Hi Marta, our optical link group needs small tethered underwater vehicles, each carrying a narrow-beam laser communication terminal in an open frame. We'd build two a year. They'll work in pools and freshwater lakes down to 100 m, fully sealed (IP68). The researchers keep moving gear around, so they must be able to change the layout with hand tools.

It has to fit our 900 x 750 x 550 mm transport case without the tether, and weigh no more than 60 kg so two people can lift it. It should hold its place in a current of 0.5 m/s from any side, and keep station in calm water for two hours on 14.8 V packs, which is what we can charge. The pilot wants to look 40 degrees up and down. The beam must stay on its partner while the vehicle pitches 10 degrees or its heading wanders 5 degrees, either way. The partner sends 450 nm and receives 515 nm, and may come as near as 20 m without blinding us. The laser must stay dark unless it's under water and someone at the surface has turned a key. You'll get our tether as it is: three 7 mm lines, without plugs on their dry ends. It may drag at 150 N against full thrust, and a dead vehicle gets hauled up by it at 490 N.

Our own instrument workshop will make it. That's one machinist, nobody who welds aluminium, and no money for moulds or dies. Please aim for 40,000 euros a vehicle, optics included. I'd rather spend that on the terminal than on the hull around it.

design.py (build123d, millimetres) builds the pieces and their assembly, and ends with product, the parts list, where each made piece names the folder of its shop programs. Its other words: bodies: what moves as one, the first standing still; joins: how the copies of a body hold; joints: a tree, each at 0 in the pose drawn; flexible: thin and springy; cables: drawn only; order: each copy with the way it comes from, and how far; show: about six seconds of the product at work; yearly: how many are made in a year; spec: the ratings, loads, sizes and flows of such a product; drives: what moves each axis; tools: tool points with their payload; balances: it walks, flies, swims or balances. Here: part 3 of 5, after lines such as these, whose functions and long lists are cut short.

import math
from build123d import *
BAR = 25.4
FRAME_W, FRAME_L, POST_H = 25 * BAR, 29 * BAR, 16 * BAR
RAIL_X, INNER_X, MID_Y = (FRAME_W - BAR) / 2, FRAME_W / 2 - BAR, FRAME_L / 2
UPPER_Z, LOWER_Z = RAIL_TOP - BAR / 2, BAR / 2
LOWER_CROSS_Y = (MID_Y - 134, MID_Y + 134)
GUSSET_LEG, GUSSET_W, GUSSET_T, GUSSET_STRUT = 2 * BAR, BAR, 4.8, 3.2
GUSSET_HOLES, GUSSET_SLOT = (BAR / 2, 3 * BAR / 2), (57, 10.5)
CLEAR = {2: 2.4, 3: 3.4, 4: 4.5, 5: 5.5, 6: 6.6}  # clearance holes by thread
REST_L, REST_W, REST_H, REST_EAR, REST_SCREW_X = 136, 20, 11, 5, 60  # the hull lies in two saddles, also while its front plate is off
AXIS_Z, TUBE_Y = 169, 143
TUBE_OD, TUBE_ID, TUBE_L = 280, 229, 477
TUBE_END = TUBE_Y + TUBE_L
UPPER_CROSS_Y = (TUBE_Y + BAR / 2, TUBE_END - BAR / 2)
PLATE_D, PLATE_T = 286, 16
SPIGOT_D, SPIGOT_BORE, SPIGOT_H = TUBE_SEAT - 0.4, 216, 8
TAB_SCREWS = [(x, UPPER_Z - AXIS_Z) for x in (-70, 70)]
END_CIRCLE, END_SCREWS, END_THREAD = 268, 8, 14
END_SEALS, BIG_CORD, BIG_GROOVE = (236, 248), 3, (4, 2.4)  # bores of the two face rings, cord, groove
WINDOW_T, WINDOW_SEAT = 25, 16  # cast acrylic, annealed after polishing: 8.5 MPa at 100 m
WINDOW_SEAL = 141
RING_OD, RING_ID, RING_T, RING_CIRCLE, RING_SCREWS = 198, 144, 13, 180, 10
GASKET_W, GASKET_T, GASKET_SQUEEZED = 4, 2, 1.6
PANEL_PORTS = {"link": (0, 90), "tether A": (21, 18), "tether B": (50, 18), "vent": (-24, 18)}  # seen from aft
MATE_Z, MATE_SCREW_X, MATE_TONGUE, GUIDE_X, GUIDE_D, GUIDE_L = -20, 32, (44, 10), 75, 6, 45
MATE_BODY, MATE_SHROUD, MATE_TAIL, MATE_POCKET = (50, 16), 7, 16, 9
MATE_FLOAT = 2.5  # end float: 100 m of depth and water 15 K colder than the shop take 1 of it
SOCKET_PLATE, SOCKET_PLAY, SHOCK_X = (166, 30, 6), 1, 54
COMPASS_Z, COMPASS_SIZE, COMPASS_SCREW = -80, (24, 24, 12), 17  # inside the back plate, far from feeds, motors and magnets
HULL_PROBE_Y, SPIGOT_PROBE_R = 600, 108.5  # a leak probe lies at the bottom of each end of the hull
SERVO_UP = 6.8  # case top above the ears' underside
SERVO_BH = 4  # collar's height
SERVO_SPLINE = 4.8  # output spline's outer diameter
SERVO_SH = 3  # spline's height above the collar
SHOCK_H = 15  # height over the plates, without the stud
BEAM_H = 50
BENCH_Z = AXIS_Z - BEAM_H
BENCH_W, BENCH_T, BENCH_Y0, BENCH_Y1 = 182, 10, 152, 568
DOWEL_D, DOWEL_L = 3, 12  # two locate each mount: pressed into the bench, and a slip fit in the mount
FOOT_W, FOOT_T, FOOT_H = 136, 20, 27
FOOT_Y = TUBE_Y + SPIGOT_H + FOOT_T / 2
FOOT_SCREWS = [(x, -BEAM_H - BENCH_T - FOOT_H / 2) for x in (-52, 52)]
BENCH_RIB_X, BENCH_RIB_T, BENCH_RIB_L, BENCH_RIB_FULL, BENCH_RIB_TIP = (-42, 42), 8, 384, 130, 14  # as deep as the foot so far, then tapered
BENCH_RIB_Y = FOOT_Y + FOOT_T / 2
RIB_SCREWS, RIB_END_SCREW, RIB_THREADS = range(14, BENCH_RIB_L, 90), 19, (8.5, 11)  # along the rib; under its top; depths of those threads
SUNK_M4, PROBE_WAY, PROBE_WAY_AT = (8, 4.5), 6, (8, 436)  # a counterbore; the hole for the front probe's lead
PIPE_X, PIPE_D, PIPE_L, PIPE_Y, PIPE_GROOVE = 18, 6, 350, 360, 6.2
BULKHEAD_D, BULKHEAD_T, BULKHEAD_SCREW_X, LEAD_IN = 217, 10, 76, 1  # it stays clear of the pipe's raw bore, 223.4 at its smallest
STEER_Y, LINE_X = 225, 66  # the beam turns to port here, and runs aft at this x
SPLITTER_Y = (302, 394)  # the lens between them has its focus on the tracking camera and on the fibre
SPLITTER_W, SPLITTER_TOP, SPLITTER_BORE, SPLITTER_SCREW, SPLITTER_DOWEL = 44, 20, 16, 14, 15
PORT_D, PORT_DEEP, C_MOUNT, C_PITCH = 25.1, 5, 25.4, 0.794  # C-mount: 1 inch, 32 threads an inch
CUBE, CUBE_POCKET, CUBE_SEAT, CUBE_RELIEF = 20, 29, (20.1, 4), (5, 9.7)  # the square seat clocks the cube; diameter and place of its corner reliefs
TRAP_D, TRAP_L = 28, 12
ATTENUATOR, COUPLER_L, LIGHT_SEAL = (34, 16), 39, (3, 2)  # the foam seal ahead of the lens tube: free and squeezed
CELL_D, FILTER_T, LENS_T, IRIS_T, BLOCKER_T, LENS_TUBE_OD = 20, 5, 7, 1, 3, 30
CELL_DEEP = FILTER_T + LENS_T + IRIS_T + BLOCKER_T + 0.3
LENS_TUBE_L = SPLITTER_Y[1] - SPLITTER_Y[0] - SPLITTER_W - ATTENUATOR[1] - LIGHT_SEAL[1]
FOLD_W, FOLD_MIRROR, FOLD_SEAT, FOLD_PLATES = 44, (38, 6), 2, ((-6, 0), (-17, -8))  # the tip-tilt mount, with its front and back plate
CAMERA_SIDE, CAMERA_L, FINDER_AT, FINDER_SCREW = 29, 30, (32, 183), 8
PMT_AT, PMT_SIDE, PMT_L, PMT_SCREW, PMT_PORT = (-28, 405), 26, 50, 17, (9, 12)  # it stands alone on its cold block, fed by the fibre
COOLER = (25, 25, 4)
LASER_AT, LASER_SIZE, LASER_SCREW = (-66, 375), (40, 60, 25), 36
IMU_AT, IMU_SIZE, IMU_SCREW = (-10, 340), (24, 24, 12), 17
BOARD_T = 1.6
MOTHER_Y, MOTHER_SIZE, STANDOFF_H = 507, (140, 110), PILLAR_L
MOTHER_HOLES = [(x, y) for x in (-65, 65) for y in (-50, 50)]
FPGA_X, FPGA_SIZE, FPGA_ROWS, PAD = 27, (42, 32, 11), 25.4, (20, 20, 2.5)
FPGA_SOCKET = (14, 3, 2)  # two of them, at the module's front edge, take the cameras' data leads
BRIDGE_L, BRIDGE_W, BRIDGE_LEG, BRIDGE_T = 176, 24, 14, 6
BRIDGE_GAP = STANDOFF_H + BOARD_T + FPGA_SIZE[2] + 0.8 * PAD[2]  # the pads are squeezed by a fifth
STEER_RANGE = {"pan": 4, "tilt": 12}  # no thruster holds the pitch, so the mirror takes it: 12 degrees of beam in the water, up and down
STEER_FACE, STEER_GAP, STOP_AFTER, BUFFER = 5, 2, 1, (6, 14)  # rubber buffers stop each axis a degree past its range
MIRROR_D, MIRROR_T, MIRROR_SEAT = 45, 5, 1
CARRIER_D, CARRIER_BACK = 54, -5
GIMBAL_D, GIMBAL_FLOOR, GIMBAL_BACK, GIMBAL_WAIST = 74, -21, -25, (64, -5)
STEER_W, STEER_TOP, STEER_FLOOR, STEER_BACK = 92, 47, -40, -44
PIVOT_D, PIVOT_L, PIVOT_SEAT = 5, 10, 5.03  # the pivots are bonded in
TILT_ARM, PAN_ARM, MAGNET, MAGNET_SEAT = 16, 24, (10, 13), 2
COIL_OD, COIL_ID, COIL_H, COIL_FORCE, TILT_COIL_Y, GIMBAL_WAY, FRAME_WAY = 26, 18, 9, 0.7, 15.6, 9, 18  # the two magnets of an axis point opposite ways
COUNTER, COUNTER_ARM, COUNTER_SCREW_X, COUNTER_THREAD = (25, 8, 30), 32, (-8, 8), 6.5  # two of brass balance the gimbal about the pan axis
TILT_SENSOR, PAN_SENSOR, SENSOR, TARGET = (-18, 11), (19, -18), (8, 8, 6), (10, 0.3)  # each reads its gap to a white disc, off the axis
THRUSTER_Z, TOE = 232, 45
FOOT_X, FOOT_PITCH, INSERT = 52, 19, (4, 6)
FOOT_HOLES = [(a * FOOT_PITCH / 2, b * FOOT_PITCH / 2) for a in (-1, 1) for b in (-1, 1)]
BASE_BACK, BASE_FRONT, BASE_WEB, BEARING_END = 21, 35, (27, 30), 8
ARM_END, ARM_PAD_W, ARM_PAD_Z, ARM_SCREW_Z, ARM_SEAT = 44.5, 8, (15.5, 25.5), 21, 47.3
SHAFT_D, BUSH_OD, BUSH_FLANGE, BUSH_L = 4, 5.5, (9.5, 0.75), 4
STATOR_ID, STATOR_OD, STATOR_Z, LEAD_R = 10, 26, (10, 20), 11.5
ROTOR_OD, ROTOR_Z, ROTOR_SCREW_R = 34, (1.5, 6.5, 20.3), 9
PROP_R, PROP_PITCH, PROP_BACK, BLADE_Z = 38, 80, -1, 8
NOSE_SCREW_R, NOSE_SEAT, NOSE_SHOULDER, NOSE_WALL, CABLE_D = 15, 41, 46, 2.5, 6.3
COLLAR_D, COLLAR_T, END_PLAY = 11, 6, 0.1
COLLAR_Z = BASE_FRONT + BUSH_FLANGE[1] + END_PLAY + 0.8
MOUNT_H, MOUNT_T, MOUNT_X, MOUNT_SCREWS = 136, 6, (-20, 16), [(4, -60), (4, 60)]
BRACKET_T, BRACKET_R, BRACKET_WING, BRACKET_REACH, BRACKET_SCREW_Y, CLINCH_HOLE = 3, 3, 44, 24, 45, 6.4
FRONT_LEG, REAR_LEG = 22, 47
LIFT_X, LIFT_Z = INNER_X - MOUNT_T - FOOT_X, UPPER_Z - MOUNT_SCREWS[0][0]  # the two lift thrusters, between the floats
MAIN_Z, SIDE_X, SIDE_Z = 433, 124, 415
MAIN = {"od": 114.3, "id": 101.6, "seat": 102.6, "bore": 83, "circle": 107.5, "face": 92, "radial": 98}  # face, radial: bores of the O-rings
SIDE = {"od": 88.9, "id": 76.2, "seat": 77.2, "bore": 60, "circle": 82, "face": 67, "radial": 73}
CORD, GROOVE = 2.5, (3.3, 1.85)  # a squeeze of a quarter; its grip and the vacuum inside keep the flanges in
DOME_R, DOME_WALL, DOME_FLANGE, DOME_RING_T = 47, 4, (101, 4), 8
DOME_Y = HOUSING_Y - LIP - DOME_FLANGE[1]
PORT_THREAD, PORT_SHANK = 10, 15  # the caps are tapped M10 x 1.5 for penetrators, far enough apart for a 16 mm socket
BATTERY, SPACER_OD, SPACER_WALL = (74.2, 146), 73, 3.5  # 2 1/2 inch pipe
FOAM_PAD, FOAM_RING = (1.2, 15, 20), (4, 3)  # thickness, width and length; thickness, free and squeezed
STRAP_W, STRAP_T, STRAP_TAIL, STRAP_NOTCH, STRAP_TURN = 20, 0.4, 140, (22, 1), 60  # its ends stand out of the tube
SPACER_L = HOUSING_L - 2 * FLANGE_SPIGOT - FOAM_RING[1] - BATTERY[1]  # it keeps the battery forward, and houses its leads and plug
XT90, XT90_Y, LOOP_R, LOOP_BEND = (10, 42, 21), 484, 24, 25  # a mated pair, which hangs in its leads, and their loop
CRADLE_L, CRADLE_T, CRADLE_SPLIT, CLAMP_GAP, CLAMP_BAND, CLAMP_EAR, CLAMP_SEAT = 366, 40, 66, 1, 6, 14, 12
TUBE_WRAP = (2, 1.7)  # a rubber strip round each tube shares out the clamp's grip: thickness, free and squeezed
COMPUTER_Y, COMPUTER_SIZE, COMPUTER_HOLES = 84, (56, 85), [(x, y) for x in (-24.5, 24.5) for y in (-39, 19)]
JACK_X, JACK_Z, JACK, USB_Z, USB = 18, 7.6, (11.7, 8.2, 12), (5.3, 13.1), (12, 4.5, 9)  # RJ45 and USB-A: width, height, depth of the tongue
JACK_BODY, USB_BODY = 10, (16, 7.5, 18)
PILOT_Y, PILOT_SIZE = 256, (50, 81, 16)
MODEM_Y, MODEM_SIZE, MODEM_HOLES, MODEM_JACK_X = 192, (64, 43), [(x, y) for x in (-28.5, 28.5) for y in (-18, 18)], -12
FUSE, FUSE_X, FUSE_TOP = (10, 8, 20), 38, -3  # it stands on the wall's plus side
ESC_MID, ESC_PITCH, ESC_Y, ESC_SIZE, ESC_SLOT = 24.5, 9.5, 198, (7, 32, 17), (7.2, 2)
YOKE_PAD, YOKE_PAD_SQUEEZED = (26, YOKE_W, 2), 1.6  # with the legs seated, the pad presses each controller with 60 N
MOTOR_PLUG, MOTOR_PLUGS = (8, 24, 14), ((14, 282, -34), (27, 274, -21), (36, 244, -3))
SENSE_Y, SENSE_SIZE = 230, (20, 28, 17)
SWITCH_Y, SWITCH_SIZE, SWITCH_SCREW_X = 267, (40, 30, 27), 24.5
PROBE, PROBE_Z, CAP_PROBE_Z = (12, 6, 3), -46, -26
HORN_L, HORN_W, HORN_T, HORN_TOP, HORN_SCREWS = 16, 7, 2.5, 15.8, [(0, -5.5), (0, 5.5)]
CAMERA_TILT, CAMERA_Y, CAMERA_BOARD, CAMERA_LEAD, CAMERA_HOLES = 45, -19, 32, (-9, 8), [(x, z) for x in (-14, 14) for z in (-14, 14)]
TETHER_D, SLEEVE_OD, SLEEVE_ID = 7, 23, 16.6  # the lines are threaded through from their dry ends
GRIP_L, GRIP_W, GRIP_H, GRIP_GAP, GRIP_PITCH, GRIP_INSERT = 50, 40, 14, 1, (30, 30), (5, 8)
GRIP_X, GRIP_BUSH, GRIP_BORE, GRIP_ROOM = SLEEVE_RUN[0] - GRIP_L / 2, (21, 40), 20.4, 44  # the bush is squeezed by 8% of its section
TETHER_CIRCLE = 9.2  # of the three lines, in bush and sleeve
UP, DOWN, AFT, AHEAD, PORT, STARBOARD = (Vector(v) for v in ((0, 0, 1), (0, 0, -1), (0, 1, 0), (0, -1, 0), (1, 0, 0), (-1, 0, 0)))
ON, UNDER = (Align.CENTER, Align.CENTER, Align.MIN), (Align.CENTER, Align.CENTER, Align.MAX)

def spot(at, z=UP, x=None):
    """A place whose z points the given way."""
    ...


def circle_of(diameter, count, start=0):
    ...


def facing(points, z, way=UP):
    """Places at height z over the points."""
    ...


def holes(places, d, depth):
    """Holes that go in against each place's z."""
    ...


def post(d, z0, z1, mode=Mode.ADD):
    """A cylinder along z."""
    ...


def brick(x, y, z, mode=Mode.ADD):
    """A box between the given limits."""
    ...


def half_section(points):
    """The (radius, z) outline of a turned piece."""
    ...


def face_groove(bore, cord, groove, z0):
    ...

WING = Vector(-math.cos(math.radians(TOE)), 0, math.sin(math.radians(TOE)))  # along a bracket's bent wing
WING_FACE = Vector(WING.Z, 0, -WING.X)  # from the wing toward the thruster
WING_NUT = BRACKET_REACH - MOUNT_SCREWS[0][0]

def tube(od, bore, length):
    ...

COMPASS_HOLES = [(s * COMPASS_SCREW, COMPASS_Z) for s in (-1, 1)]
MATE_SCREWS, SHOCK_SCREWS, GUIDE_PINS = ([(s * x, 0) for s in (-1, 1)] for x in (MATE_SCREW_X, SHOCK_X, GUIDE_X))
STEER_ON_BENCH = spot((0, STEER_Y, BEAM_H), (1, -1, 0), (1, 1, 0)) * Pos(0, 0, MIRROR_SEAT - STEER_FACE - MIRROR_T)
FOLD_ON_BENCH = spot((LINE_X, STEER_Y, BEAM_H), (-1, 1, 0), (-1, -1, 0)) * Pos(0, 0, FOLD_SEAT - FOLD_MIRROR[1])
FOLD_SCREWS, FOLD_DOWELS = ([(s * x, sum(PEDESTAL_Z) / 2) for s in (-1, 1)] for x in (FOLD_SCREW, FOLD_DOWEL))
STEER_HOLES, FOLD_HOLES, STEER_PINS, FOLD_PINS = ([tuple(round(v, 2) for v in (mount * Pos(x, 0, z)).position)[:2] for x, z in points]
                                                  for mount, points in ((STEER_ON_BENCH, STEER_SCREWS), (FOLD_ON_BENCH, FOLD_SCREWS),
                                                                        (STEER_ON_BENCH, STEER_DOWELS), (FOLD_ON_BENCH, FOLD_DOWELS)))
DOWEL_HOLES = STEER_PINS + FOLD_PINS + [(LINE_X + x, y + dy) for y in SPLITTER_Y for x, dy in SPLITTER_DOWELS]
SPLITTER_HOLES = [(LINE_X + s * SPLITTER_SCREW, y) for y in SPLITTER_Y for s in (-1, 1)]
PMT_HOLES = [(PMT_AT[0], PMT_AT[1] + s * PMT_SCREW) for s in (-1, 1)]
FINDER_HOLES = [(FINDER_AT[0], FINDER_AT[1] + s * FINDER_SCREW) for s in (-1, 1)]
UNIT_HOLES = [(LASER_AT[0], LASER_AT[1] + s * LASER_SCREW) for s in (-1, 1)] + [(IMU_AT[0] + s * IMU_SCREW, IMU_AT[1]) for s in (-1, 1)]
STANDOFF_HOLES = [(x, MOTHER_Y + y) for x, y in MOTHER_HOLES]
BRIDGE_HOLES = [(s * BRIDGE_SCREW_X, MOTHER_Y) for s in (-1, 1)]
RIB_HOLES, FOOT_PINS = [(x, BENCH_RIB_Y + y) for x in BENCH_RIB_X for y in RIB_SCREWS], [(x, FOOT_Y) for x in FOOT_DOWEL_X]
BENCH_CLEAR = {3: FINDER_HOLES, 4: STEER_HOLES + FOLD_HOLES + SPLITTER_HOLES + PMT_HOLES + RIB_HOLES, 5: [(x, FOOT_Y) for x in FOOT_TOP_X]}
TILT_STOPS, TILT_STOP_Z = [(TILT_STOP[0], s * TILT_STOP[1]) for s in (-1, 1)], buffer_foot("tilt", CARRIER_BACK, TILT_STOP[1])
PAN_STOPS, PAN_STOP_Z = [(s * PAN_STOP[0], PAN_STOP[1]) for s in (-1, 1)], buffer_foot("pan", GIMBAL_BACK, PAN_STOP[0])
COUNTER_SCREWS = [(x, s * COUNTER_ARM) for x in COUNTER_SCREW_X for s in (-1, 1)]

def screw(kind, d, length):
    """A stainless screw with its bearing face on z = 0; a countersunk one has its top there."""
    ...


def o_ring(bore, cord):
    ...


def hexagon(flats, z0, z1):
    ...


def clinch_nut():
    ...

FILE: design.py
def make_rotor():
    """End cap, steel ring, fourteen magnets and the shaft with its flat."""
    back, floor, rim = ROTOR_Z
    with BuildPart() as part:
        revolve(half_section([(0, back), (ROTOR_OD / 2, back), (ROTOR_OD / 2, rim), (ROTOR_OD / 2 - 1.6, rim), (ROTOR_OD / 2 - 1.6, floor),
                              (4, floor),
                              (4, BEARING_END - BUSH_FLANGE[1] - END_PLAY), (SHAFT_D / 2 - 0.01, BEARING_END - BUSH_FLANGE[1] - END_PLAY),
                              (SHAFT_D / 2 - 0.01, COLLAR_Z + COLLAR_T), (SHAFT_D / 2 - 0.4, COLLAR_Z + COLLAR_T + 0.4),
                              (0, COLLAR_Z + COLLAR_T + 0.4)]), Axis.Z)
        with PolarLocations(0, 14):
            brick((STATOR_OD / 2 + 0.5, ROTOR_OD / 2 - 1.4), (-2.4, 2.4), STATOR_Z)
        brick((SHAFT_D / 2 - 0.4, SHAFT_D), (-2, 2), (COLLAR_Z + 0.5, COLLAR_Z + COLLAR_T + 1), Mode.SUBTRACT)
        holes(facing(circle_of(2 * ROTOR_SCREW_R, 2), back, DOWN), 3, floor - back)
    return part.part


def make_flanged_bush():
    (flange_d, t), bore = BUSH_FLANGE, SHAFT_D / 2 + 0.02
    with BuildPart() as part:
        revolve(half_section([(bore, t), (flange_d / 2, t), (flange_d / 2, 0), (BUSH_OD / 2, 0), (BUSH_OD / 2, t + 0.5 - BUSH_L),
                              (BUSH_OD / 2 - 0.25, t - BUSH_L), (bore, t - BUSH_L)]), Axis.Z)
    return part.part


def set_screw():
    with BuildPart() as part:
        revolve(half_section([(0, 0), (1.5, 0), (1.5, -3.64), (1.15, -4), (0, -4)]), Axis.Z)
        extrude(hexagon(1.5, -1.2, 0)[0], 1.2, mode=Mode.SUBTRACT)
    return part.part


def insert(d, length):
    with BuildPart() as part:
        post(d, -length, 0)
        post(d - 1, -length, 0, Mode.SUBTRACT)
    return part.part


def make_dome():
    with BuildPart() as part:
        with BuildSketch(Plane.XZ):
            with Locations((0, DOME_FLANGE[1])):
                Circle(DOME_R)
                Rectangle(2 * DOME_R, 2 * DOME_R, align=(Align.MIN, Align.MIN), mode=Mode.INTERSECT)
            Rectangle(DOME_FLANGE[0] / 2, DOME_FLANGE[1], align=(Align.MIN, Align.MIN))
            with Locations((0, DOME_FLANGE[1])):
                Circle(DOME_R - DOME_WALL, mode=Mode.SUBTRACT)
            Rectangle(DOME_R - DOME_WALL, DOME_FLANGE[1], align=(Align.MIN, Align.MIN), mode=Mode.SUBTRACT)
        revolve(axis=Axis.Z)
    return part.part


PORT_SEAL = (11, 1.5, (2, 1.2))  # the O-ring under a fitting's head, and its groove


def fitting(outline, bore=0):
    """An M10 bulkhead fitting; z = 0 is the face that it seals on, and outline is what stands above its hexagon."""
    with BuildPart() as part:
        extrude(*hexagon(16, 0, 6))
        post(10, -PORT_SHANK, 0)
        revolve(half_section([(0, 6), *outline, (0, outline[-1][1])]), Axis.Z)
        face_groove(*PORT_SEAL, 0)
        if bore:
            post(bore, -PORT_SHANK, outline[-1][1], Mode.SUBTRACT)
    return part.part


def make_penetrator():
    return fitting([(6, 6), (6, 13), (5, 14)], CABLE_D)  # its gland nut squeezes a seal onto the cable


def make_bulkhead_connector():
    return fitting([(7.5, 6), (7.5, 26), (4.5, 40)])


def make_vent_plug():
    return fitting([(4, 6), (4, 8), (7, 8), (7, 15), (6, 16)])


def make_depth_sensor():
    return fitting([(6, 6), (6, 9)])


def make_stop_switch():
    return fitting([(4, 6), (4, 9), (7.5, 9), (7.5, 20), (6, 22)])


def make_battery():
    with BuildPart() as part:
        post(BATTERY[0], 0, BATTERY[1])
        fillet(part.edges().filter_by(GeomType.CIRCLE), 1)
    return part.part


def module(size, screws, blocks):
    """A bought circuit board with its larger parts: x, y, width, length, height."""
    with BuildPart() as part:
        with BuildSketch():
            RectangleRounded(*size, 2)
            with Locations(*screws):
                Circle(1.35, mode=Mode.SUBTRACT)
        extrude(amount=BOARD_T)
        for x, y, width, length, high in blocks:
            with Locations((x, y, BOARD_T)):
                Box(width, length, high, align=ON)
    return part.part


def sockets(places, size):
    with Locations(*places):
        Box(size[0] + 0.2, size[1] + 0.2, size[2], align=UNDER, mode=Mode.SUBTRACT)


COMPUTER_JACK = spot((JACK_X, COMPUTER_SIZE[1] / 2, JACK_Z), AFT, PORT)
MODEM_JACK = spot((MODEM_JACK_X, -MODEM_SIZE[1] / 2, JACK_Z), AHEAD, PORT)
USB_SOCKETS = [spot((x, COMPUTER_SIZE[1] / 2, z), AFT, PORT) for x in (-JACK_X, 0) for z in USB_Z]


def make_computer():
    with BuildPart() as part:
        add(module(COMPUTER_SIZE, COMPUTER_HOLES, [(JACK_X, 32.5, 16, 20, 13), (0, 34, 14, 17, 15), (-JACK_X, 34, 14, 17, 15), (0, -12, 14, 14, 2),
                                                   (-24.5, -10, 5, 50, 8)]))
        sockets([COMPUTER_JACK], JACK)
        sockets(USB_SOCKETS, USB)
    return part.part


def make_tether_modem():
    with BuildPart() as part:
        add(module(MODEM_SIZE, MODEM_HOLES, [(MODEM_JACK_X, -11.5, 16, 20, 13), (12, 0, 20, 32, 9), (-12, 16, 11, 8, 10)]))
        sockets([MODEM_JACK], JACK)
    return part.part


def lead_plug(tongue, body):
    with BuildPart() as part:
        Box(*tongue, align=UNDER)
        Box(*body, align=ON)
    return part.part


def make_network_plug():
    return lead_plug(JACK, (JACK[0] + 1, JACK[1] + 1, JACK_BODY))


def make_usb_plug():
    return lead_plug(USB, USB_BODY)


def case(size, edge):
    with BuildPart() as part:
        Box(*size, align=ON)
        fillet(part.edges().filter_by(Axis.Z), edge)
    return part.part


def make_autopilot():
    return case(PILOT_SIZE, 8)


def make_speed_controller():
    return case(ESC_SIZE, 2)


def make_power_switch():
    return flanged_unit(SWITCH_SIZE, [(s * SWITCH_SCREW_X, 0) for s in (-1, 1)])


def make_power_sense_module():
    return case(SENSE_SIZE, 2)


def make_lead_fuse():
    return case(FUSE, 2)


def make_motor_plug():
    return case(MOTOR_PLUG, 1.5)


def make_servo_horn():
    """z = 0 is the underside of the servo's ears."""
    collar = SERVO_UP + SERVO_BH
    with BuildPart() as part:
        post(HORN_W, collar + 0.5, HORN_TOP)
        with BuildSketch(Plane.XY.offset(HORN_TOP)):
            SlotOverall(HORN_L, HORN_W + 0.4, rotation=90)
        extrude(amount=-HORN_T)
        post(SERVO_SPLINE, collar, collar + SERVO_SH, Mode.SUBTRACT)
        post(CLEAR[2], collar, HORN_TOP, Mode.SUBTRACT)
        holes(facing(HORN_SCREWS, HORN_TOP), 2, HORN_T)
    return part.part


def make_pilot_camera():
    with BuildPart() as part:
        add(module((CAMERA_BOARD, CAMERA_BOARD), CAMERA_HOLES, [(0, 0, 16, 16, 5)]))
        revolve(half_section([(0, 6), (6, 6), (6, 13), (8, 14), (8, 19), (6, 19), (0, 18)]), Axis.Z)
    return part.part


def make_flexure_seat():
    """The outer half of a flexure pivot; z = 0 is the middle of the pivot."""
    with BuildPart() as part:
        post(PIVOT_D, 0.05, PIVOT_L / 2)
        post(3.1, 0.05, PIVOT_L / 2 - 1, Mode.SUBTRACT)
    return part.part


def make_flexure_tongue():
    with BuildPart() as part:
        post(PIVOT_D, -PIVOT_L / 2, -0.05)
        post(3, -0.05, PIVOT_L / 2 - 1.05)
    return part.part


def disc(d, thick):
    with BuildPart() as part:
        post(d, 0, thick)
    return part.part


def make_lens():
    with BuildPart() as part:
        with BuildSketch(Plane.XZ):
            with BuildLine():
                Polyline((0, LENS_T), (CELL_D / 2, LENS_T), (CELL_D / 2, 0), (CELL_D / 2 - 1.5, 0), (CELL_D / 2 - 1.5, 2))
                TangentArc((0, 0.4), (CELL_D / 2 - 1.5, 2), tangent=(1, 0))
                Line((0, 0.4), (0, LENS_T))
            make_face()
        revolve(axis=Axis.Z)
    return part.part


def adjuster(at, d, length):
    """A fine screw with its lock nut."""
    with Locations(at):
        Cylinder(d / 2, length, align=ON)
        Cylinder(d / 2 + 1.5, length / 2, align=ON)


def make_collimator():
    """Two screws shift the fibre across its lens, which tilts the beam, and the collar sets the focus."""
    with BuildPart() as part:
        revolve(half_section([(0, -4), (C_MOUNT / 2, -4), (C_MOUNT / 2, 0), (15, 0), (15, 3), (13, 3), (13, 15), (8, 15), (8, 20), (3, 20), (3, 26),
                              (0, 26)]), Axis.Z)
        for way in (PORT, AHEAD):
            adjuster(spot(way * 12 + UP * 9, way), 4, 8)
    return part.part

def make_attenuator():
    """Two liquid-crystal cells between polarisers, with their driver."""
    d, length = ATTENUATOR
    with BuildPart() as part:
        post(d, 0, length)
        chamfer(part.edges().filter_by(GeomType.CIRCLE), 0.5)
        post(C_MOUNT, -4, 0)
        holes([spot((0, 0, length)), spot((0, 0, -4), DOWN)], SPLITTER_BORE, 3)
    return part.part


def make_fibre_coupler():
    """Two screws put the fibre's end on the tracker's line of sight, and the collar sets it in the focus."""
    with BuildPart() as part:
        revolve(half_section([(0, 14), (SPLITTER_BORE / 2, -4), (C_MOUNT / 2, -4), (C_MOUNT / 2, 0), (15, 0), (15, 3), (13, 3), (13, 20), (8, 20),
                              (8, 25), (4.5, 25), (4.5, 33), (2.5, COUPLER_L), (0, COUPLER_L)]), Axis.Z)
        for way in (PORT, AHEAD):
            adjuster(spot(way * 12 + UP * 14, way), 4, 8)
    return part.part


def make_tip_tilt_mount():
    """A front plate that springs draw against a ball and two fine screws in the back plate."""
    half, reach, (front, back) = FOLD_W / 2, FOLD_W / 2 - 7, FOLD_PLATES
    with BuildPart() as part:
        brick((1 - half, half - 1), (1 - half, half - 1), front)
        brick((-half, half), (-half, half), back)
        with Locations((-reach, -reach), (reach, reach), (-reach, reach)):
            post(4, back[1], front[0])
        for s in (-1, 1):
            adjuster(spot((s * reach, s * reach, back[0]), DOWN), 4, 9)
        post(FOLD_MIRROR[0] + 0.2, -FOLD_SEAT, 0, Mode.SUBTRACT)
        holes([spot((x, -half, z), AHEAD) for x, z in FOLD_SCREWS], 4, 9)
    return part.part


def make_light_trap():
    with BuildPart() as part:
        revolve(half_section([(0, -2), (SPLITTER_BORE / 2, TRAP_L - 2), (SPLITTER_BORE / 2, 1 - PORT_DEEP), (PORT_D / 2 - 0.05, 1 - PORT_DEEP),
                              (PORT_D / 2 - 0.05, 0), (TRAP_D / 2, 0), (TRAP_D / 2, TRAP_L), (0, TRAP_L)]), Axis.Z)
    return part.part


def make_tracking_camera():
    with BuildPart() as part:
        with Locations((0, 0, 4)):
            add(case((CAMERA_SIDE, CAMERA_SIDE, CAMERA_L - 4), 3))
        post(CAMERA_SIDE - 1, 0, 4)  # focus ring
        post(C_MOUNT, -4, 0)
    return part.part


def make_finder_camera():
    with BuildPart() as part:
        Box(CAMERA_SIDE, CAMERA_L, CAMERA_SIDE, align=ON)
        with Locations(spot((0, -CAMERA_L / 2, CAMERA_SIDE / 2), AHEAD)):
            Cylinder(8, 15, align=ON)
        holes(facing([(0, s * FINDER_SCREW) for s in (-1, 1)], 0, DOWN), 3, 7)
    return part.part


def make_photomultiplier():
    with BuildPart() as part:
        Box(PMT_SIDE, PMT_L, PMT_SIDE, align=ON)
        with Locations(spot((0, PMT_L / 2, PMT_SIDE / 2), AFT)):  # the fibre's screwed plug
            Cylinder(PMT_PORT[0] / 2, PMT_PORT[1], align=ON)
        holes(facing([(0, s * PMT_SCREW) for s in (-1, 1)], 0, DOWN), 4, 9)
    return part.part


def flanged_unit(size, screws):
    """A closed unit on a 4 mm base that takes two M3 screws."""
    with BuildPart() as part:
        add(case(size, 2))
        with BuildSketch():
            RectangleRounded(*[max(s, 2 * abs(p) + 8) for s, p in zip(size, screws[0])], 2)
        extrude(amount=4)
        holes(facing(screws, 4), CLEAR[3], 4)
    return part.part


def make_laser():
    return flanged_unit(LASER_SIZE, [(0, s * LASER_SCREW) for s in (-1, 1)])


def make_inertial_module():
    return flanged_unit(IMU_SIZE, [(s * IMU_SCREW, 0) for s in (-1, 1)])


def make_compass():
    return flanged_unit(COMPASS_SIZE, [(x, 0) for x, _ in COMPASS_HOLES])


def make_fpga_module():
    width, length, high = FPGA_SIZE
    with BuildPart() as part:
        for s in (-1, 1):
            brick((s * FPGA_ROWS / 2 - 1.27, s * FPGA_ROWS / 2 + 1.27), (-12.7, 12.7), (0, 7))
        brick((-width / 2, width / 2), (-length / 2, length / 2), (7, 7 + BOARD_T))
        brick((-11, 11), (-11, 11), (7 + BOARD_T, high))
        with Locations(*[(s * width / 4, (FPGA_SOCKET[1] - length) / 2, 7 + BOARD_T) for s in (-1, 1)]):
            Box(*FPGA_SOCKET, align=ON)
    return part.part


SOCKET_Y = TUBE_END - SHOCK_H - SOCKET_PLATE[2]  # the face that carries the socket
PLUG_BODY_H = SOCKET_Y - MATE_SHROUD - MATE_FLOAT - BENCH_Y1 - BULKHEAD_T


def mate_half(low, high):
    with BuildPart() as part:
        with BuildSketch():
            RectangleRounded(2 * MATE_SCREW_X + 10, MATE_BODY[1], 3)
        extrude(amount=4)
        with BuildSketch(Plane.XY.offset(low)):
            SlotOverall(*MATE_BODY)
        extrude(amount=high - low)
        holes(facing(MATE_SCREWS, 4), CLEAR[3], 4)
    return part.part


def make_blind_mate_plug():
    with BuildPart() as part:
        add(mate_half(0, PLUG_BODY_H))
        with BuildSketch(Plane.XY.offset(-BULKHEAD_T - 1)):
            SlotOverall(*MATE_TONGUE)
        extrude(amount=BULKHEAD_T + 1 + PLUG_BODY_H + MATE_POCKET)
    return part.part


def make_blind_mate_socket():
    with BuildPart() as part:
        add(mate_half(-MATE_TAIL, MATE_SHROUD))
        with BuildSketch(Plane.XY.offset(MATE_SHROUD)):
            SlotOverall(MATE_TONGUE[0] + 0.4, MATE_TONGUE[1] + 0.4)
        extrude(amount=-MATE_POCKET, mode=Mode.SUBTRACT)
    return part.part


def pin(d, length):
    r, edge = d / 2, d / 10
    with BuildPart() as part:
        revolve(half_section([(0, 0), (r - edge, 0), (r, edge), (r, length - edge), (r - edge, length), (0, length)]), Axis.Z)
    return part.part


def make_guide_pin():
    return pin(GUIDE_D, GUIDE_L)


def make_dowel():
    return pin(DOWEL_D, DOWEL_L)


def make_button_screw_m3x6():
    return screw("button", 3, 6)


def make_button_screw_m4x6():
    return screw("button", 4, 6)


def make_button_screw_m4x8():
    return screw("button", 4, 8)


def make_button_screw_m5x10():
    return screw("button", 5, 10)


def make_button_screw_m5x12():
    return screw("button", 5, 12)


def make_button_screw_m5x14():
    return screw("button", 5, 14)


def make_button_screw_m5x16():
    return screw("button", 5, 16)


def make_button_screw_m5x25():
    return screw("button", 5, 25)


def make_button_screw_m6x8():
    return screw("button", 6, 8)


def make_button_screw_m6x25():
    return screw("button", 6, 25)


def make_button_screw_m6x30():
    return screw("button", 6, 30)


def make_socket_screw_m2x4():
    return screw("socket", 2, 4)


def make_socket_screw_m2x5():
    return screw("socket", 2, 5)


def make_socket_screw_m3x8():
    return screw("socket", 3, 8)


def make_socket_screw_m3x10():
    return screw("socket", 3, 10)


def make_socket_screw_m3x14():
    return screw("socket", 3, 14)


def make_socket_screw_m3x16():
    return screw("socket", 3, 16)


def make_socket_screw_m3x25():
    return screw("socket", 3, 25)


def make_socket_screw_m3x35():
    return screw("socket", 3, 35)


def make_socket_screw_m4x10():
    return screw("socket", 4, 10)


def make_socket_screw_m4x12():
    return screw("socket", 4, 12)


def make_socket_screw_m4x16():
    return screw("socket", 4, 16)


def make_socket_screw_m4x20():
    return screw("socket", 4, 20)


def make_socket_screw_m4x25():
    return screw("socket", 4, 25)


def make_socket_screw_m4x35():
    return screw("socket", 4, 35)


def make_socket_screw_m4x45():
    return screw("socket", 4, 45)


def make_socket_screw_m4x55():
    return screw("socket", 4, 55)


def make_socket_screw_m5x20():
    return screw("socket", 5, 20)


def make_socket_screw_m5x25():
    return screw("socket", 5, 25)


def make_socket_screw_m5x40():
    return screw("socket", 5, 40)


def make_socket_screw_m6x30():
    return screw("socket", 6, 30)


def make_socket_screw_m6x35():
    return screw("socket", 6, 35)


def make_countersunk_screw_m3x12():
    return screw("sunk", 3, 12)


def make_tapping_screw_2x8():
    return screw("tapping", 2, 8)


def make_tapping_screw_2_2x6_5():
    return screw("tapping", 2.2, 6.5)


def make_tapping_screw_2_9x9_5():
    return screw("tapping", 2.9, 9.5)


def make_tapping_screw_2_9x13():
    return screw("tapping", 2.9, 13)


def make_tapping_screw_4_2x19():
    return screw("tapping", 4.2, 19)


def make_main_bore_o_ring():
    return o_ring(MAIN["radial"], CORD)


def make_main_face_o_ring():
    return o_ring(MAIN["face"], CORD)


def make_side_bore_o_ring():
    return o_ring(SIDE["radial"], CORD)


def make_side_face_o_ring():
    return o_ring(SIDE["face"], CORD)


def make_inner_end_o_ring():
    return o_ring(END_SEALS[0], BIG_CORD)


def make_outer_end_o_ring():
    return o_ring(END_SEALS[1], BIG_CORD)


def make_window_o_ring():
    return o_ring(WINDOW_SEAL, BIG_CORD)


def make_port_o_ring():
    return o_ring(PORT_SEAL[0], PORT_SEAL[1])


def make_washer_m4():
    return tube(9, 4.3, 0.8)


def make_washer_m5():
    return tube(10, 5.3, 1)


def make_large_washer_m6():
    return tube(18, 6.4, 1.6)


def make_washer_m6():
    return tube(12, 6.4, 1.6)


def make_set_screw_m3x4():
    return set_screw()


def make_clinch_nut_m5():
    return clinch_nut()


def make_insert_m3():
    return insert(*INSERT)


def make_insert_m4():
    return insert(*GRIP_INSERT)


def make_trim_washer():
    return tube(12, 5.3, 5)


def make_tether_bush():
    with BuildPart() as part:
        post(GRIP_BUSH[0], 0, GRIP_BUSH[1])
        holes(facing(circle_of(TETHER_CIRCLE, 3), GRIP_BUSH[1]), TETHER_D, GRIP_BUSH[1])
    return part.part


def make_battery_plug():
    return case(XT90, 2)


def make_foam_pad():
    thick, width, length = FOAM_PAD
    with BuildPart() as part:
        add(tube(BATTERY[0] + 2 * thick, BATTERY[0], length))
        brick((0, BATTERY[0]), (-width / 2, width / 2), (0, length), Mode.INTERSECT)
    return part.part


def make_pull_strap():
    """Round the pack's front end, back along both its sides, through the spacer and into the flange's bore, where its ends lie free."""
    pack, front, spacer, bore = BATTERY[0] / 2, BATTERY[1], SPACER_OD / 2 - SPACER_WALL - 0.1, SIDE["bore"] / 2 - 0.3
    tail = [(spacer, 20 - SPACER_L), (bore, 5 - SPACER_L), (bore, -STRAP_TAIL)]
    with BuildPart() as part:
        revolve(half_section([(0, front + STRAP_T), (pack + STRAP_T, front + STRAP_T), (pack + STRAP_T, -STRAP_T), (spacer, -STRAP_T), *tail,
                              *[(r - STRAP_T, z) for r, z in reversed(tail)], (spacer - STRAP_T, 0), (pack, 0), (pack, front), (0, front)]), Axis.Z)
        brick((-BATTERY[0], BATTERY[0]), (-STRAP_W / 2, STRAP_W / 2), (-STRAP_TAIL, 2 * front), Mode.INTERSECT)
    return part.part


def make_main_wrap():
    return tube(MAIN["od"] + 2 * TUBE_WRAP[0], MAIN["od"], CRADLE_T)


def make_side_wrap():
    return tube(SIDE["od"] + 2 * TUBE_WRAP[0], SIDE["od"], CRADLE_T)


def make_foam_ring():
    return tube(72, SIDE["bore"], FOAM_RING[0])


def make_yoke_pad():
    return case(YOKE_PAD, 0.5)


def make_leak_probe():
    return case(PROBE, 1)


def make_voice_coil():
    return tube(COIL_OD, COIL_ID, COIL_H)


def make_coil_magnet():
    return disc(*MAGNET)


def make_angle_sensor():
    return case(SENSOR, 1)


def make_sensor_target():
    return disc(*TARGET)


def make_stop_buffer():
    return disc(*BUFFER)


def make_steering_mirror():
    return disc(MIRROR_D, MIRROR_T)


def make_fold_mirror():
    return disc(*FOLD_MIRROR)


def make_splitter_cube():
    return case((CUBE, CUBE, CUBE), 0.5)


def make_dichroic_cube():
    return case((CUBE, CUBE, CUBE), 0.5)


def make_filter():
    return disc(CELL_D, FILTER_T)


def make_blocking_filter():
    return disc(CELL_D, BLOCKER_T)


def make_light_seal():
    return tube(LENS_TUBE_OD, CELL_D + 1, LIGHT_SEAL[0])


def make_iris():
    return tube(CELL_D, 14, IRIS_T)


def make_cooler():
    return case(COOLER, 0.5)


def make_desiccant():
    return case((30, 50, 14), 4)


def make_thermal_pad():
    return case(PAD, 1)


def make_heat_pipe():
    return disc(PIPE_D, PIPE_L)


# ---- Where each copy stands, and the order in which it goes in

PLACES, JOINS, BODIES, JOINTS, DRIVES = {}, [], {"frame": []}, [], []


def place(piece, *places):
    """Notes copies of a piece and gives their names."""
    have = PLACES.setdefault(piece, [])
    have.extend(places)
    return [f"{piece}-{k + 1}" for k in range(len(have) - len(places), len(have))]


def last(piece):
    return f"{piece}-{len(PLACES[piece])}"


def z_of(location):
    return Plane(location).z_dir


def put(copies, way, travel):
    return [{"put": copies, "from": [round(v, 5) for v in way], "travel": travel}]


def fit(piece, places, travel=40, way=None, join=None, body=None):
    """Copies that go in together, from the side that their z points to unless a way is given."""
    places = places if isinstance(places, list) else [places]
    copies = place(piece, *places)
    if join:
        JOINS.extend([copy, last(join[0]), join[1]] for copy in copies)
    if body:
        BODIES.setdefault(body, []).extend(copies)
    return put(copies, z_of(places[0]) if way is None else way, travel)


def first(piece, location, body=None):
    return [{"put": fit(piece, location, body=body)[0]["put"]}]


def group(name, steps, way, travel):
    return [{"group": name, "steps": steps}, *put(["@" + name], way, travel)]


def on(location, points, z=0, way=UP):
    return [location * p for p in facing(points, z, way)]


def bolt(member, seats, along, grip, screw_name="Button screw M5x12"):
    """Screws through a part of that grip into slot nuts of a frame member; seats are places on its face."""
    nuts = [spot(seat.position, z_of(seat), along) for seat in seats]
    NUTS[member] += place("Slot nut", *nuts)
    return fit(screw_name, [nut * Pos(0, 0, grip) for nut in nuts], max(25, 2.4 * grip))


def gusset(corner, first_leg, second_leg):
    """Each leg is (the member that it lies on, its direction from the corner). It goes on with the first of the two members,
    and is the second one's seat."""
    (_, a), (_, b) = first_leg, second_leg
    steps = fit("Gusset", spot(corner, a.cross(b), a), 25, a + b)
    for (member, along), out in sorted(((first_leg, b), (second_leg, a)), key=lambda leg: MEMBERS.index(leg[0][0])):
        nut = spot(Vector(corner) + along * BAR, out, along)
        NUTS[member] += place("Double slot nut", nut)
        FASTENING[member] += steps + fit("Button screw M5x12", [nut * Pos(s - BAR, 0, GUSSET_T) for s in GUSSET_HOLES], 55)
        steps = []


SIDES = {"port": 1, "starboard": -1}
POSTS = {(s, end): place("Post", Pos(s * RAIL_X, y, 0))[0] for s in (1, -1) for end, y in (("front", BAR), ("rear", FRAME_L - BAR))}
RAILS = {(s, z): place("Side rail", spot((s * RAIL_X, MID_Y, z), AFT, PORT))[0] for s in (1, -1) for z in (LOWER_Z, UPPER_Z)}
CROSS = {y: place(piece, spot((0, y, z), PORT, AFT))[0] for piece, ys,
         z in (("Lower cross rail", LOWER_CROSS_Y, LOWER_Z), ("Upper cross rail", UPPER_CROSS_Y, UPPER_Z)) for y in ys}
MEMBERS = [RAILS[1, LOWER_Z], *[CROSS[y] for y in LOWER_CROSS_Y], RAILS[-1, LOWER_Z], *POSTS.values(), RAILS[1, UPPER_Z], RAILS[-1, UPPER_Z],
           *[CROSS[y] for y in UPPER_CROSS_Y]]
NUTS, FASTENING = ({member: [] for member in MEMBERS} for _ in range(2))


def frame_gussets():
    for s in (1, -1):
        for end, y, inward in (("front", 2 * BAR, AFT), ("rear", FRAME_L - 2 * BAR, AHEAD)):
            for z, upright in ((LOWER_Z, UP), (UPPER_Z, DOWN)):
                gusset(Vector(s * RAIL_X, y, z) + upright * BAR / 2, (RAILS[s, z], inward), (POSTS[s, end], upright))
        for z, rails in ((LOWER_Z, LOWER_CROSS_Y), (UPPER_Z, UPPER_CROSS_Y)):
            for y, away in zip(rails, (AFT, AHEAD)):
                gusset(Vector(s * INNER_X, y, z) + away * BAR / 2, (RAILS[s, z], away), (CROSS[y], STARBOARD * s))


def frame_members():
    """Each member gets its slot nuts, is set against the gussets that wait for it, and is screwed fast before the next one comes."""
    def loaded(member, along, length):
        return [{"put": [member]}, *put(NUTS[member], along, length)]

    def joined(member, along, length, way, travel):
        return group(member.lower(), loaded(member, along, length), way, travel) + FASTENING[member]

    steps = loaded(MEMBERS[0], AFT, FRAME_L) + FASTENING[MEMBERS[0]]
    for y in LOWER_CROSS_Y:
        steps += joined(CROSS[y], PORT, FRAME_W, STARBOARD, 80)
    steps += joined(RAILS[-1, LOWER_Z], AFT, FRAME_L, STARBOARD, 40)
    for (_, end), member in POSTS.items():
        steps += joined(member, UP, POST_H, AHEAD if end == "front" else AFT, 40)
    for s in (1, -1):
        steps += joined(RAILS[s, UPPER_Z], AFT, FRAME_L, UP, 100)
    for y in UPPER_CROSS_Y:
        steps += joined(CROSS[y], PORT, FRAME_W, UP, 100)
    return steps


def keel():
    """The hull's saddles on the lower cross rails."""
    steps = []
    for y in LOWER_CROSS_Y:
        steps += fit("Hull saddle", spot((0, y, BAR), AHEAD, PORT), 20, UP)
        steps += bolt(CROSS[y], [Pos(s * REST_SCREW_X, y, BAR) for s in (-1, 1)], PORT, REST_EAR)
    return steps


STATORS = {}  # their places, with the cable's side toward y


def thruster(name, at, hand, lead_side, flipped=False):
    """One thruster on its plate. The cable leaves on the side of y that lead_side gives."""
    body, nose, lead = f"{name} propeller", z_of(at), at * Rot(0, 0, 0 if lead_side > 0 else 180)
    motor = first("Motor base", at) + fit("Bearing tube", at, 20, -nose, ("Motor base", "glue"))
    motor += fit("Flanged bush", at * Pos(0, 0, BASE_FRONT), 15, join=("Bearing tube", "press"))
    motor += fit("Flanged bush", at * spot((0, 0, BEARING_END), DOWN), 15, join=("Bearing tube", "press"))
    unit = fit("Stator", lead, join=("Bearing tube", "glue"))[0]["put"] + fit("Rotor", at, body=body)[0]["put"]
    motor += put(unit, -nose, 45)
    motor += fit("Washer M4", at * Pos(0, 0, COLLAR_Z - 0.8), 15, body=body)
    motor += fit("Shaft collar", at * Pos(0, 0, COLLAR_Z), 15, body=body)
    motor += fit("Set screw M3x4", at * spot((SHAFT_D / 2 - 0.4 + 4, 0, COLLAR_Z + COLLAR_T / 2), PORT), 20, body=body)
    motor += fit(f"{hand} propeller", at, 30, -nose, body=body)
    motor += fit("Button screw M3x6", on(at, circle_of(2 * ROTOR_SCREW_R, 2), PROP_BACK, DOWN), 15, body=body)
    motor += fit("Nose cone", lead, 20)
    motor += fit("Tapping screw 2.9x13", on(at, circle_of(2 * NOSE_SCREW_R, 2), NOSE_SEAT), 45)
    steps = first("Nozzle", at)
    steps += fit("Insert M3", [at * spot((FOOT_X, y, z), PORT) for y, z in FOOT_HOLES], 15, join=("Nozzle", "press"))  # melted in
    steps += group(f"{name} motor", motor, nose, 45)
    for angle in range(0, 360, 90):
        steps += fit("Tapping screw 2.9x9.5", at * Rot(0, 0, angle) * spot((ARM_SEAT, 0, ARM_SCREW_Z), PORT), 20)
    plate = at * spot((FOOT_X + MOUNT_T, 0, 0), STARBOARD, DOWN if flipped else UP)
    steps += fit("Thruster plate", plate, 20, -z_of(plate))
    steps += fit("Countersunk screw M3x12", on(plate, FOOT_HOLES, 0, DOWN), 20)
    JOINTS.append({"name": body, "type": "hinge", "on": "frame", "moves": body, "at": list(at.position), "axis": list(nose)})
    DRIVES.append({"joint": body, "by": unit, "rated": 0.35, "peak": 0.5, "speed": 3300 * 6})  # 18 and 25 A; 45 N of thrust at 14.8 V
    STATORS[name] = lead
    return group(f"{name} thruster", steps, z_of(plate), 20), plate


def thrusters():
    steps = []
    for side, s in SIDES.items():
        for end, slot_y, leg, along in (("front", 1.5 * BAR, FRONT_LEG, AFT), ("rear", FRAME_L - BAR / 2 - BAR, REAR_LEG, AHEAD)):
            slot_y += BAR * (end == "rear")
            at = spot(Vector(s * INNER_X, slot_y, THRUSTER_Z) - along * (leg - BAR / 2), STARBOARD * s, along)
            own = first(f"{end.title()} bracket", at)
            own += fit("Clinch nut M5", [at * spot(WING * WING_NUT + AFT * y, -WING_FACE) for _, y in MOUNT_SCREWS], 10,
                       join=(f"{end.title()} bracket", "press"))
            steps += group(f"{end} {side} bracket", own, z_of(at), 20)
            steps += bolt(POSTS[s, end], on(at, [(leg - BAR / 2, k * BRACKET_SCREW_Y) for k in (-1, 1)]), UP, BRACKET_T, "Button screw M5x10")
            seat = at * spot(WING * BRACKET_REACH + WING_FACE * (BRACKET_T + MOUNT_T + FOOT_X), -WING, -WING_FACE)
            built, plate = thruster(f"{end} {side}", seat, "Right" if end == "front" else "Left", Plane(seat).y_dir.Z)
            steps += built + fit("Button screw M5x12", on(plate, MOUNT_SCREWS, MOUNT_T), 25)
        seat = spot((s * LIFT_X, MID_Y, LIFT_Z), DOWN, PORT * s)
        built, plate = thruster(f"{side} lift", seat, "Right" if s > 0 else "Left", Plane(seat).y_dir.Y, flipped=True)
        steps += built + fit("Washer M5", on(plate, MOUNT_SCREWS, MOUNT_T), 10)
        steps += bolt(RAILS[s, UPPER_Z], on(plate, MOUNT_SCREWS), AFT, MOUNT_T + 1, "Button screw M5x14")
    return steps


def steering_mirror(at):
    axes = Plane(at)
    face_on = {"pan": axes.y_dir, "tilt": axes.x_dir}

    def pivots(ways, radius, outer, inner, bodies):
        steps = []
        for way in ways:
            seat = at * spot(way * (radius + STEER_GAP / 2), way)
            pair = fit("Flexure seat", seat, join=(outer, "glue"), body=bodies[0])[0]["put"] + fit("Flexure tongue", seat, join=(inner, "glue"),
                                                                                                   body=bodies[1])[0]["put"]
            steps += put(pair, z_of(seat), 25)
        return steps

    carrier = first("Mirror carrier", at, "mirror")
    carrier += fit("Steering mirror", at * Pos(0, 0, STEER_FACE - MIRROR_SEAT), 10, join=("Mirror carrier", "glue"), body="mirror")
    carrier += fit("Coil magnet", on(at, circle_of(2 * TILT_ARM, 2, 90), CARRIER_BACK + MAGNET_SEAT, DOWN), 10, join=("Mirror carrier", "glue"),
                   body="mirror")
    carrier += fit("Sensor target", on(at, [TILT_SENSOR], CARRIER_BACK, DOWN), 15, join=("Mirror carrier", "glue"), body="mirror")
    gimbal = first("Mirror gimbal", at, "gimbal")
    for piece, seats in (("Voice coil", on(at, circle_of(2 * TILT_COIL_Y, 2, 90), GIMBAL_FLOOR)), ("Angle sensor", on(at, [TILT_SENSOR], GIMBAL_FLOOR)),
                         ("Stop buffer", on(at, TILT_STOPS, TILT_STOP_Z)), ("Sensor target", on(at, [PAN_SENSOR], GIMBAL_BACK, DOWN))):
        gimbal += fit(piece, seats, 35, join=("Mirror gimbal", "glue"), body="gimbal")
    tilt = [last("Voice coil"), last("Coil magnet")]
    gimbal += fit("Coil magnet", on(at, circle_of(2 * PAN_ARM, 2), GIMBAL_BACK + MAGNET_SEAT, DOWN), 10, join=("Mirror gimbal", "glue"),
                  body="gimbal")
    gimbal += group("mirror carrier", carrier, axes.z_dir, 35)
    gimbal += pivots((PORT, STARBOARD), CARRIER_D / 2, "Mirror gimbal", "Mirror carrier", ("gimbal", "mirror"))
    gimbal += fit("Counterweight", on(at, [(0, s * COUNTER_ARM) for s in (-1, 1)], STEER_FACE + COUNTER[2] / 2), 15, body="gimbal")
    gimbal += fit("Socket screw M3x35", on(at, COUNTER_SCREWS, STEER_FACE + COUNTER[2]), 45, body="gimbal")
    steps = first("Mirror frame", at)
    for piece, seats in (("Voice coil", on(at, circle_of(2 * PAN_ARM, 2), STEER_FLOOR)), ("Angle sensor", on(at, [PAN_SENSOR], STEER_FLOOR)),
                         ("Stop buffer", on(at, PAN_STOPS, PAN_STOP_Z))):
        steps += fit(piece, seats, 50, join=("Mirror frame", "glue"))
    pan = [last("Voice coil"), last("Coil magnet")]
    steps += group("mirror gimbal", gimbal, axes.z_dir, 50)
    steps += pivots((AFT, AHEAD), GIMBAL_D / 2, "Mirror frame", "Mirror gimbal", (None, "gimbal"))
    for name, parent, child, pair, arm in (("pan", "frame", "gimbal", pan, PAN_ARM), ("tilt", "gimbal", "mirror", tilt, TILT_ARM)):
        peak = round(2 * COIL_FORCE * arm / 1000, 3)
        JOINTS.append({"name": f"mirror {name}", "type": "hinge", "on": parent, "moves": child, "at": list(at.position), "axis": list(face_on[name]),
                       "range": [-STEER_RANGE[name], STEER_RANGE[name]]})
        DRIVES.append({"joint": f"mirror {name}", "by": pair, "rated": peak / 2, "peak": peak, "speed": 200})
    return group("steering mirror", steps, UP, 80)


BENCH = Pos(0, 0, BENCH_Z)
FRONT_END, BACK_END = spot((0, TUBE_Y, AXIS_Z), AHEAD, PORT), spot((0, TUBE_END, AXIS_Z), AFT, STARBOARD)
HULL_PROBE, SPIGOT_PROBE = spot((0, HULL_PROBE_Y, AXIS_Z - TUBE_ID / 2), UP, AFT), FRONT_END * spot((0, -SPIGOT_PROBE_R, -SPIGOT_H), DOWN, PORT)


def cube_housing(at, cube, side_unit, rear_unit):
    steps = first("Splitter housing", at)
    steps += fit(cube, at * Pos(0, 0, -CUBE / 2), join=("Splitter housing", "glue"))
    steps += fit("Splitter cap", at * Pos(0, 0, SPLITTER_TOP), 15, join=("Splitter housing", "glue"))
    steps += fit("Light trap", at * spot(PORT * SPLITTER_W / 2, PORT), 15, join=("Splitter housing", "glue"))
    steps += fit(side_unit, at * spot(STARBOARD * SPLITTER_W / 2, STARBOARD, AFT), 15)
    return steps + fit(rear_unit, at * spot(AFT * SPLITTER_W / 2, AFT, PORT), 15)


def lens_cell(at):
    """Lens and tracking camera are fixed to one housing; at its other end the tube meets only foam."""
    steps, top = first("Lens tube", at), LENS_TUBE_L - CELL_DEEP
    JOINS.append([last("Lens tube"), last("Splitter housing"), "glue"])
    for piece, thick in (("Blocking filter", BLOCKER_T), ("Iris", IRIS_T), ("Lens", LENS_T), ("Filter", FILTER_T)):
        top += thick
        steps += fit(piece, at * spot((0, 0, top), DOWN), 25, AHEAD, ("Lens tube", "glue"))
    steps += fit("Light seal", at * Pos(0, 0, LENS_TUBE_L), 10, join=("Lens tube", "glue"))
    return group("lens cell", steps, AHEAD, 15)

def optical_bench():
    def from_below(piece, points, travel=25):
        return fit(piece, on(BENCH, points, -BENCH_T, DOWN), travel)

    steps = first("Optical bench", BENCH)
    steps += fit("Heat pipe", [BENCH * spot((s * PIPE_X, PIPE_Y - PIPE_L / 2, PIPE_D / 2 - BENCH_T), AFT) for s in (-1, 1)], 15, DOWN,
                 ("Optical bench", "glue"))
    steps += fit("Dowel", on(BENCH, FOOT_PINS, DOWEL_L / 2 - BENCH_T, DOWN), 15, join=("Optical bench", "press"))
    steps += fit("Bench foot", BENCH * Pos(0, FOOT_Y, -BENCH_T - FOOT_H / 2), 20, DOWN) + fit("Socket screw M5x20", on(BENCH, BENCH_CLEAR[5]), 30)
    ribs = [BENCH * spot((x, BENCH_RIB_Y, -BENCH_T), PORT, AFT) for x in BENCH_RIB_X]
    steps += fit("Bench rib", ribs, 20, DOWN)
    steps += fit("Socket screw M4x25", [rib * spot((SUNK_M4[1] - FOOT_T, -RIB_END_SCREW, 0), STARBOARD) for rib in ribs], 35)
    steps += fit("Socket screw M4x12", on(BENCH, RIB_HOLES, -SUNK_M4[1]), 25)
    steps += fit("Dowel", on(BENCH, DOWEL_HOLES, -DOWEL_L / 2), 15, join=("Optical bench", "press"))
    steps += steering_mirror(BENCH * STEER_ON_BENCH) + from_below("Socket screw M4x16", STEER_HOLES)
    fold = BENCH * FOLD_ON_BENCH
    mount = first("Tip-tilt mount", fold) + fit("Fold mirror", fold * Pos(0, 0, -FOLD_SEAT), 10, join=("Tip-tilt mount", "glue"))
    steps += fit("Fold mount", fold, 80, UP) + group("fold mirror", mount, UP, 80) + from_below("Socket screw M4x45", FOLD_HOLES, 55)
    dichroic, splitter = (BENCH * Pos(LINE_X, y, BEAM_H) for y in SPLITTER_Y)
    steps += group("sender", cube_housing(dichroic, "Dichroic cube", "Collimator", "Attenuator"), UP, 80)
    receiver = cube_housing(splitter, "Splitter cube", "Tracking camera", "Fibre coupler") + lens_cell(splitter * spot(AHEAD * SPLITTER_W / 2, AHEAD))
    steps += group("receiver", receiver, UP, 80) + from_below("Socket screw M4x16", SPLITTER_HOLES)
    at = BENCH * Pos(*PMT_AT)
    steps += fit("Cooler", at, 80, join=("Optical bench", "glue")) + fit("Cold block", at * Pos(0, 0, COOLER[2]), 80)
    steps += fit("Photomultiplier", at * Pos(0, 0, BEAM_H - PMT_SIDE / 2)) + from_below("Socket screw M4x55", PMT_HOLES, 65)
    steps += fit("Finder camera", BENCH * Pos(*FINDER_AT), 40) + from_below("Socket screw M3x16", FINDER_HOLES)
    steps += fit("Laser", BENCH * Pos(*LASER_AT)) + fit("Inertial module", BENCH * Pos(*IMU_AT)) + fit("Socket screw M3x10", on(BENCH, UNIT_HOLES, 4))
    steps += fit("Desiccant", BENCH * Pos(-66, 290, 0), join=("Optical bench", "glue"))
    board = BENCH * Pos(0, MOTHER_Y, STANDOFF_H)
    steps += fit("Standoff", on(BENCH, STANDOFF_HOLES), 20) + fit("Motherboard", board, 20)
    steps += fit("Button screw M3x6", on(board, MOTHER_HOLES, BOARD_T), 20)
    for s in (-1, 1):
        steps += fit("FPGA module", board * Pos(s * FPGA_X, 0, BOARD_T), 20, join=("Motherboard", "solder"))  # it plugs into soldered sockets
        steps += fit("Thermal pad", board * Pos(s * FPGA_X, 0, BOARD_T + FPGA_SIZE[2]), 20, join=("FPGA module", "glue"))
    steps += fit("Heat bridge", BENCH * spot((0, MOTHER_Y, 0), AHEAD, PORT), 40, UP) + fit("Socket screw M4x35",
                                                                                           on(BENCH, BRIDGE_HOLES, BRIDGE_GAP + BRIDGE_T), 45)
    at = spot((0, BENCH_Y1, AXIS_Z), AFT, STARBOARD)
    steps += fit("Bulkhead", at, 20) + fit("Socket screw M4x16", on(at, [(s * BULKHEAD_SCREW_X, -BEAM_H - BENCH_T / 2) for s in (-1, 1)], BULKHEAD_T),
                                           25)
    plug = at * Pos(0, MATE_Z, BULKHEAD_T)
    return steps + fit("Blind-mate plug", plug, 25) + fit("Socket screw M3x10", on(plug, MATE_SCREWS, 4), 30)


def port_fitting(piece, seat):
    """A fitting with its O-ring."""
    return fit("Port O-ring", seat * Pos(0, 0, PORT_SEAL[2][1] / 2), 20) + fit(piece, seat, 45)


def end_seals(at):
    return [step for piece in ("Inner end O-ring", "Outer end O-ring") for step in fit(piece, at * spot((0, 0, BIG_GROOVE[1] / 2), DOWN), 20)]


def ring_of_screws(at, points, z, piece):
    return fit("Washer M6", on(at, points, z), 10) + fit(piece, on(at, points, z + 1.6))


def tab_screws(at):
    return fit("Large washer M6", on(at, TAB_SCREWS, -BAR, DOWN), 10) + fit("Socket screw M6x35", on(at, TAB_SCREWS, -BAR - 1.6, DOWN), 45)


def floating_socket():
    """The blind-mate socket on its plate and rubber mounts, inside the back plate."""
    foot = BACK_END * spot((0, MATE_Z, 0), DOWN, PORT)
    plate, face = foot * Pos(0, 0, SHOCK_H), foot * Pos(0, 0, SHOCK_H + SOCKET_PLATE[2])
    steps = []
    for seat in on(foot, SHOCK_SCREWS):
        steps += put([copy for piece in ("Mount stud", "Mount rubber", "Mount nut") for copy in place(piece, seat)], AHEAD, 20)
    own = first("Socket plate", plate) + fit("Guide pin", on(plate, GUIDE_PINS), 15, join=("Socket plate", "press"))
    own += fit("Blind-mate socket", face, 25) + fit("Socket screw M3x10", on(face, MATE_SCREWS, 4), 30)
    steps += group("floating socket", own, AHEAD, 25) + fit("Washer M4", on(face, SHOCK_SCREWS), 10)
    return steps + fit("Socket screw M4x10", on(face, SHOCK_SCREWS, 0.8), 25)


def terminal():
    ends = circle_of(END_CIRCLE, END_SCREWS)
    hull = first("Back plate", BACK_END) + end_seals(BACK_END)
    for name, point in PANEL_PORTS.items():
        hull += port_fitting("Vent plug" if name == "vent" else "Bulkhead connector", on(BACK_END, [point], PLATE_T)[0])
    hull += fit("Compass", on(BACK_END, [(0, COMPASS_Z)], 0, DOWN), 20) + fit("Socket screw M3x10", on(BACK_END, COMPASS_HOLES, -4, DOWN), 30)
    hull += floating_socket()
    hull += fit("Payload tube", spot((0, TUBE_Y, AXIS_Z), AFT, PORT), 70, AHEAD) + ring_of_screws(BACK_END, ends, PLATE_T, "Button screw M6x30")
    hull += fit("Leak probe", HULL_PROBE, 10, join=("Payload tube", "glue"))
    seat = FRONT_END * Pos(0, 0, PLATE_T - WINDOW_SEAT)
    payload = first("Front plate", FRONT_END) + end_seals(FRONT_END) + fit("Window O-ring", seat * Pos(0, 0, -BIG_GROOVE[1] / 2), 20)
    payload += fit("Window", seat, 20) + fit("Window gasket", seat * Pos(0, 0, WINDOW_T - (GASKET_T - GASKET_SQUEEZED) / 2),
                                             10) + fit("Window ring", FRONT_END * Pos(0, 0, PLATE_T), 20)
    payload += ring_of_screws(FRONT_END, circle_of(RING_CIRCLE, RING_SCREWS), PLATE_T + RING_T, "Button screw M6x25")
    payload += fit("Leak probe", SPIGOT_PROBE, 10, join=("Front plate", "glue"))
    payload += group("optical bench", optical_bench(), AFT, 40) + fit("Socket screw M6x30", on(FRONT_END, FOOT_SCREWS, -SPIGOT_H - FOOT_T, DOWN))
    steps = group("hull", hull, AFT, TUBE_L + 140) + tab_screws(BACK_END)
    steps += group("payload", payload, AHEAD, TUBE_L + 140) + ring_of_screws(FRONT_END, ends, PLATE_T, "Button screw M6x30")
    return steps + tab_screws(FRONT_END)


TRAY = Pos(0, DOME_Y, MAIN_Z)
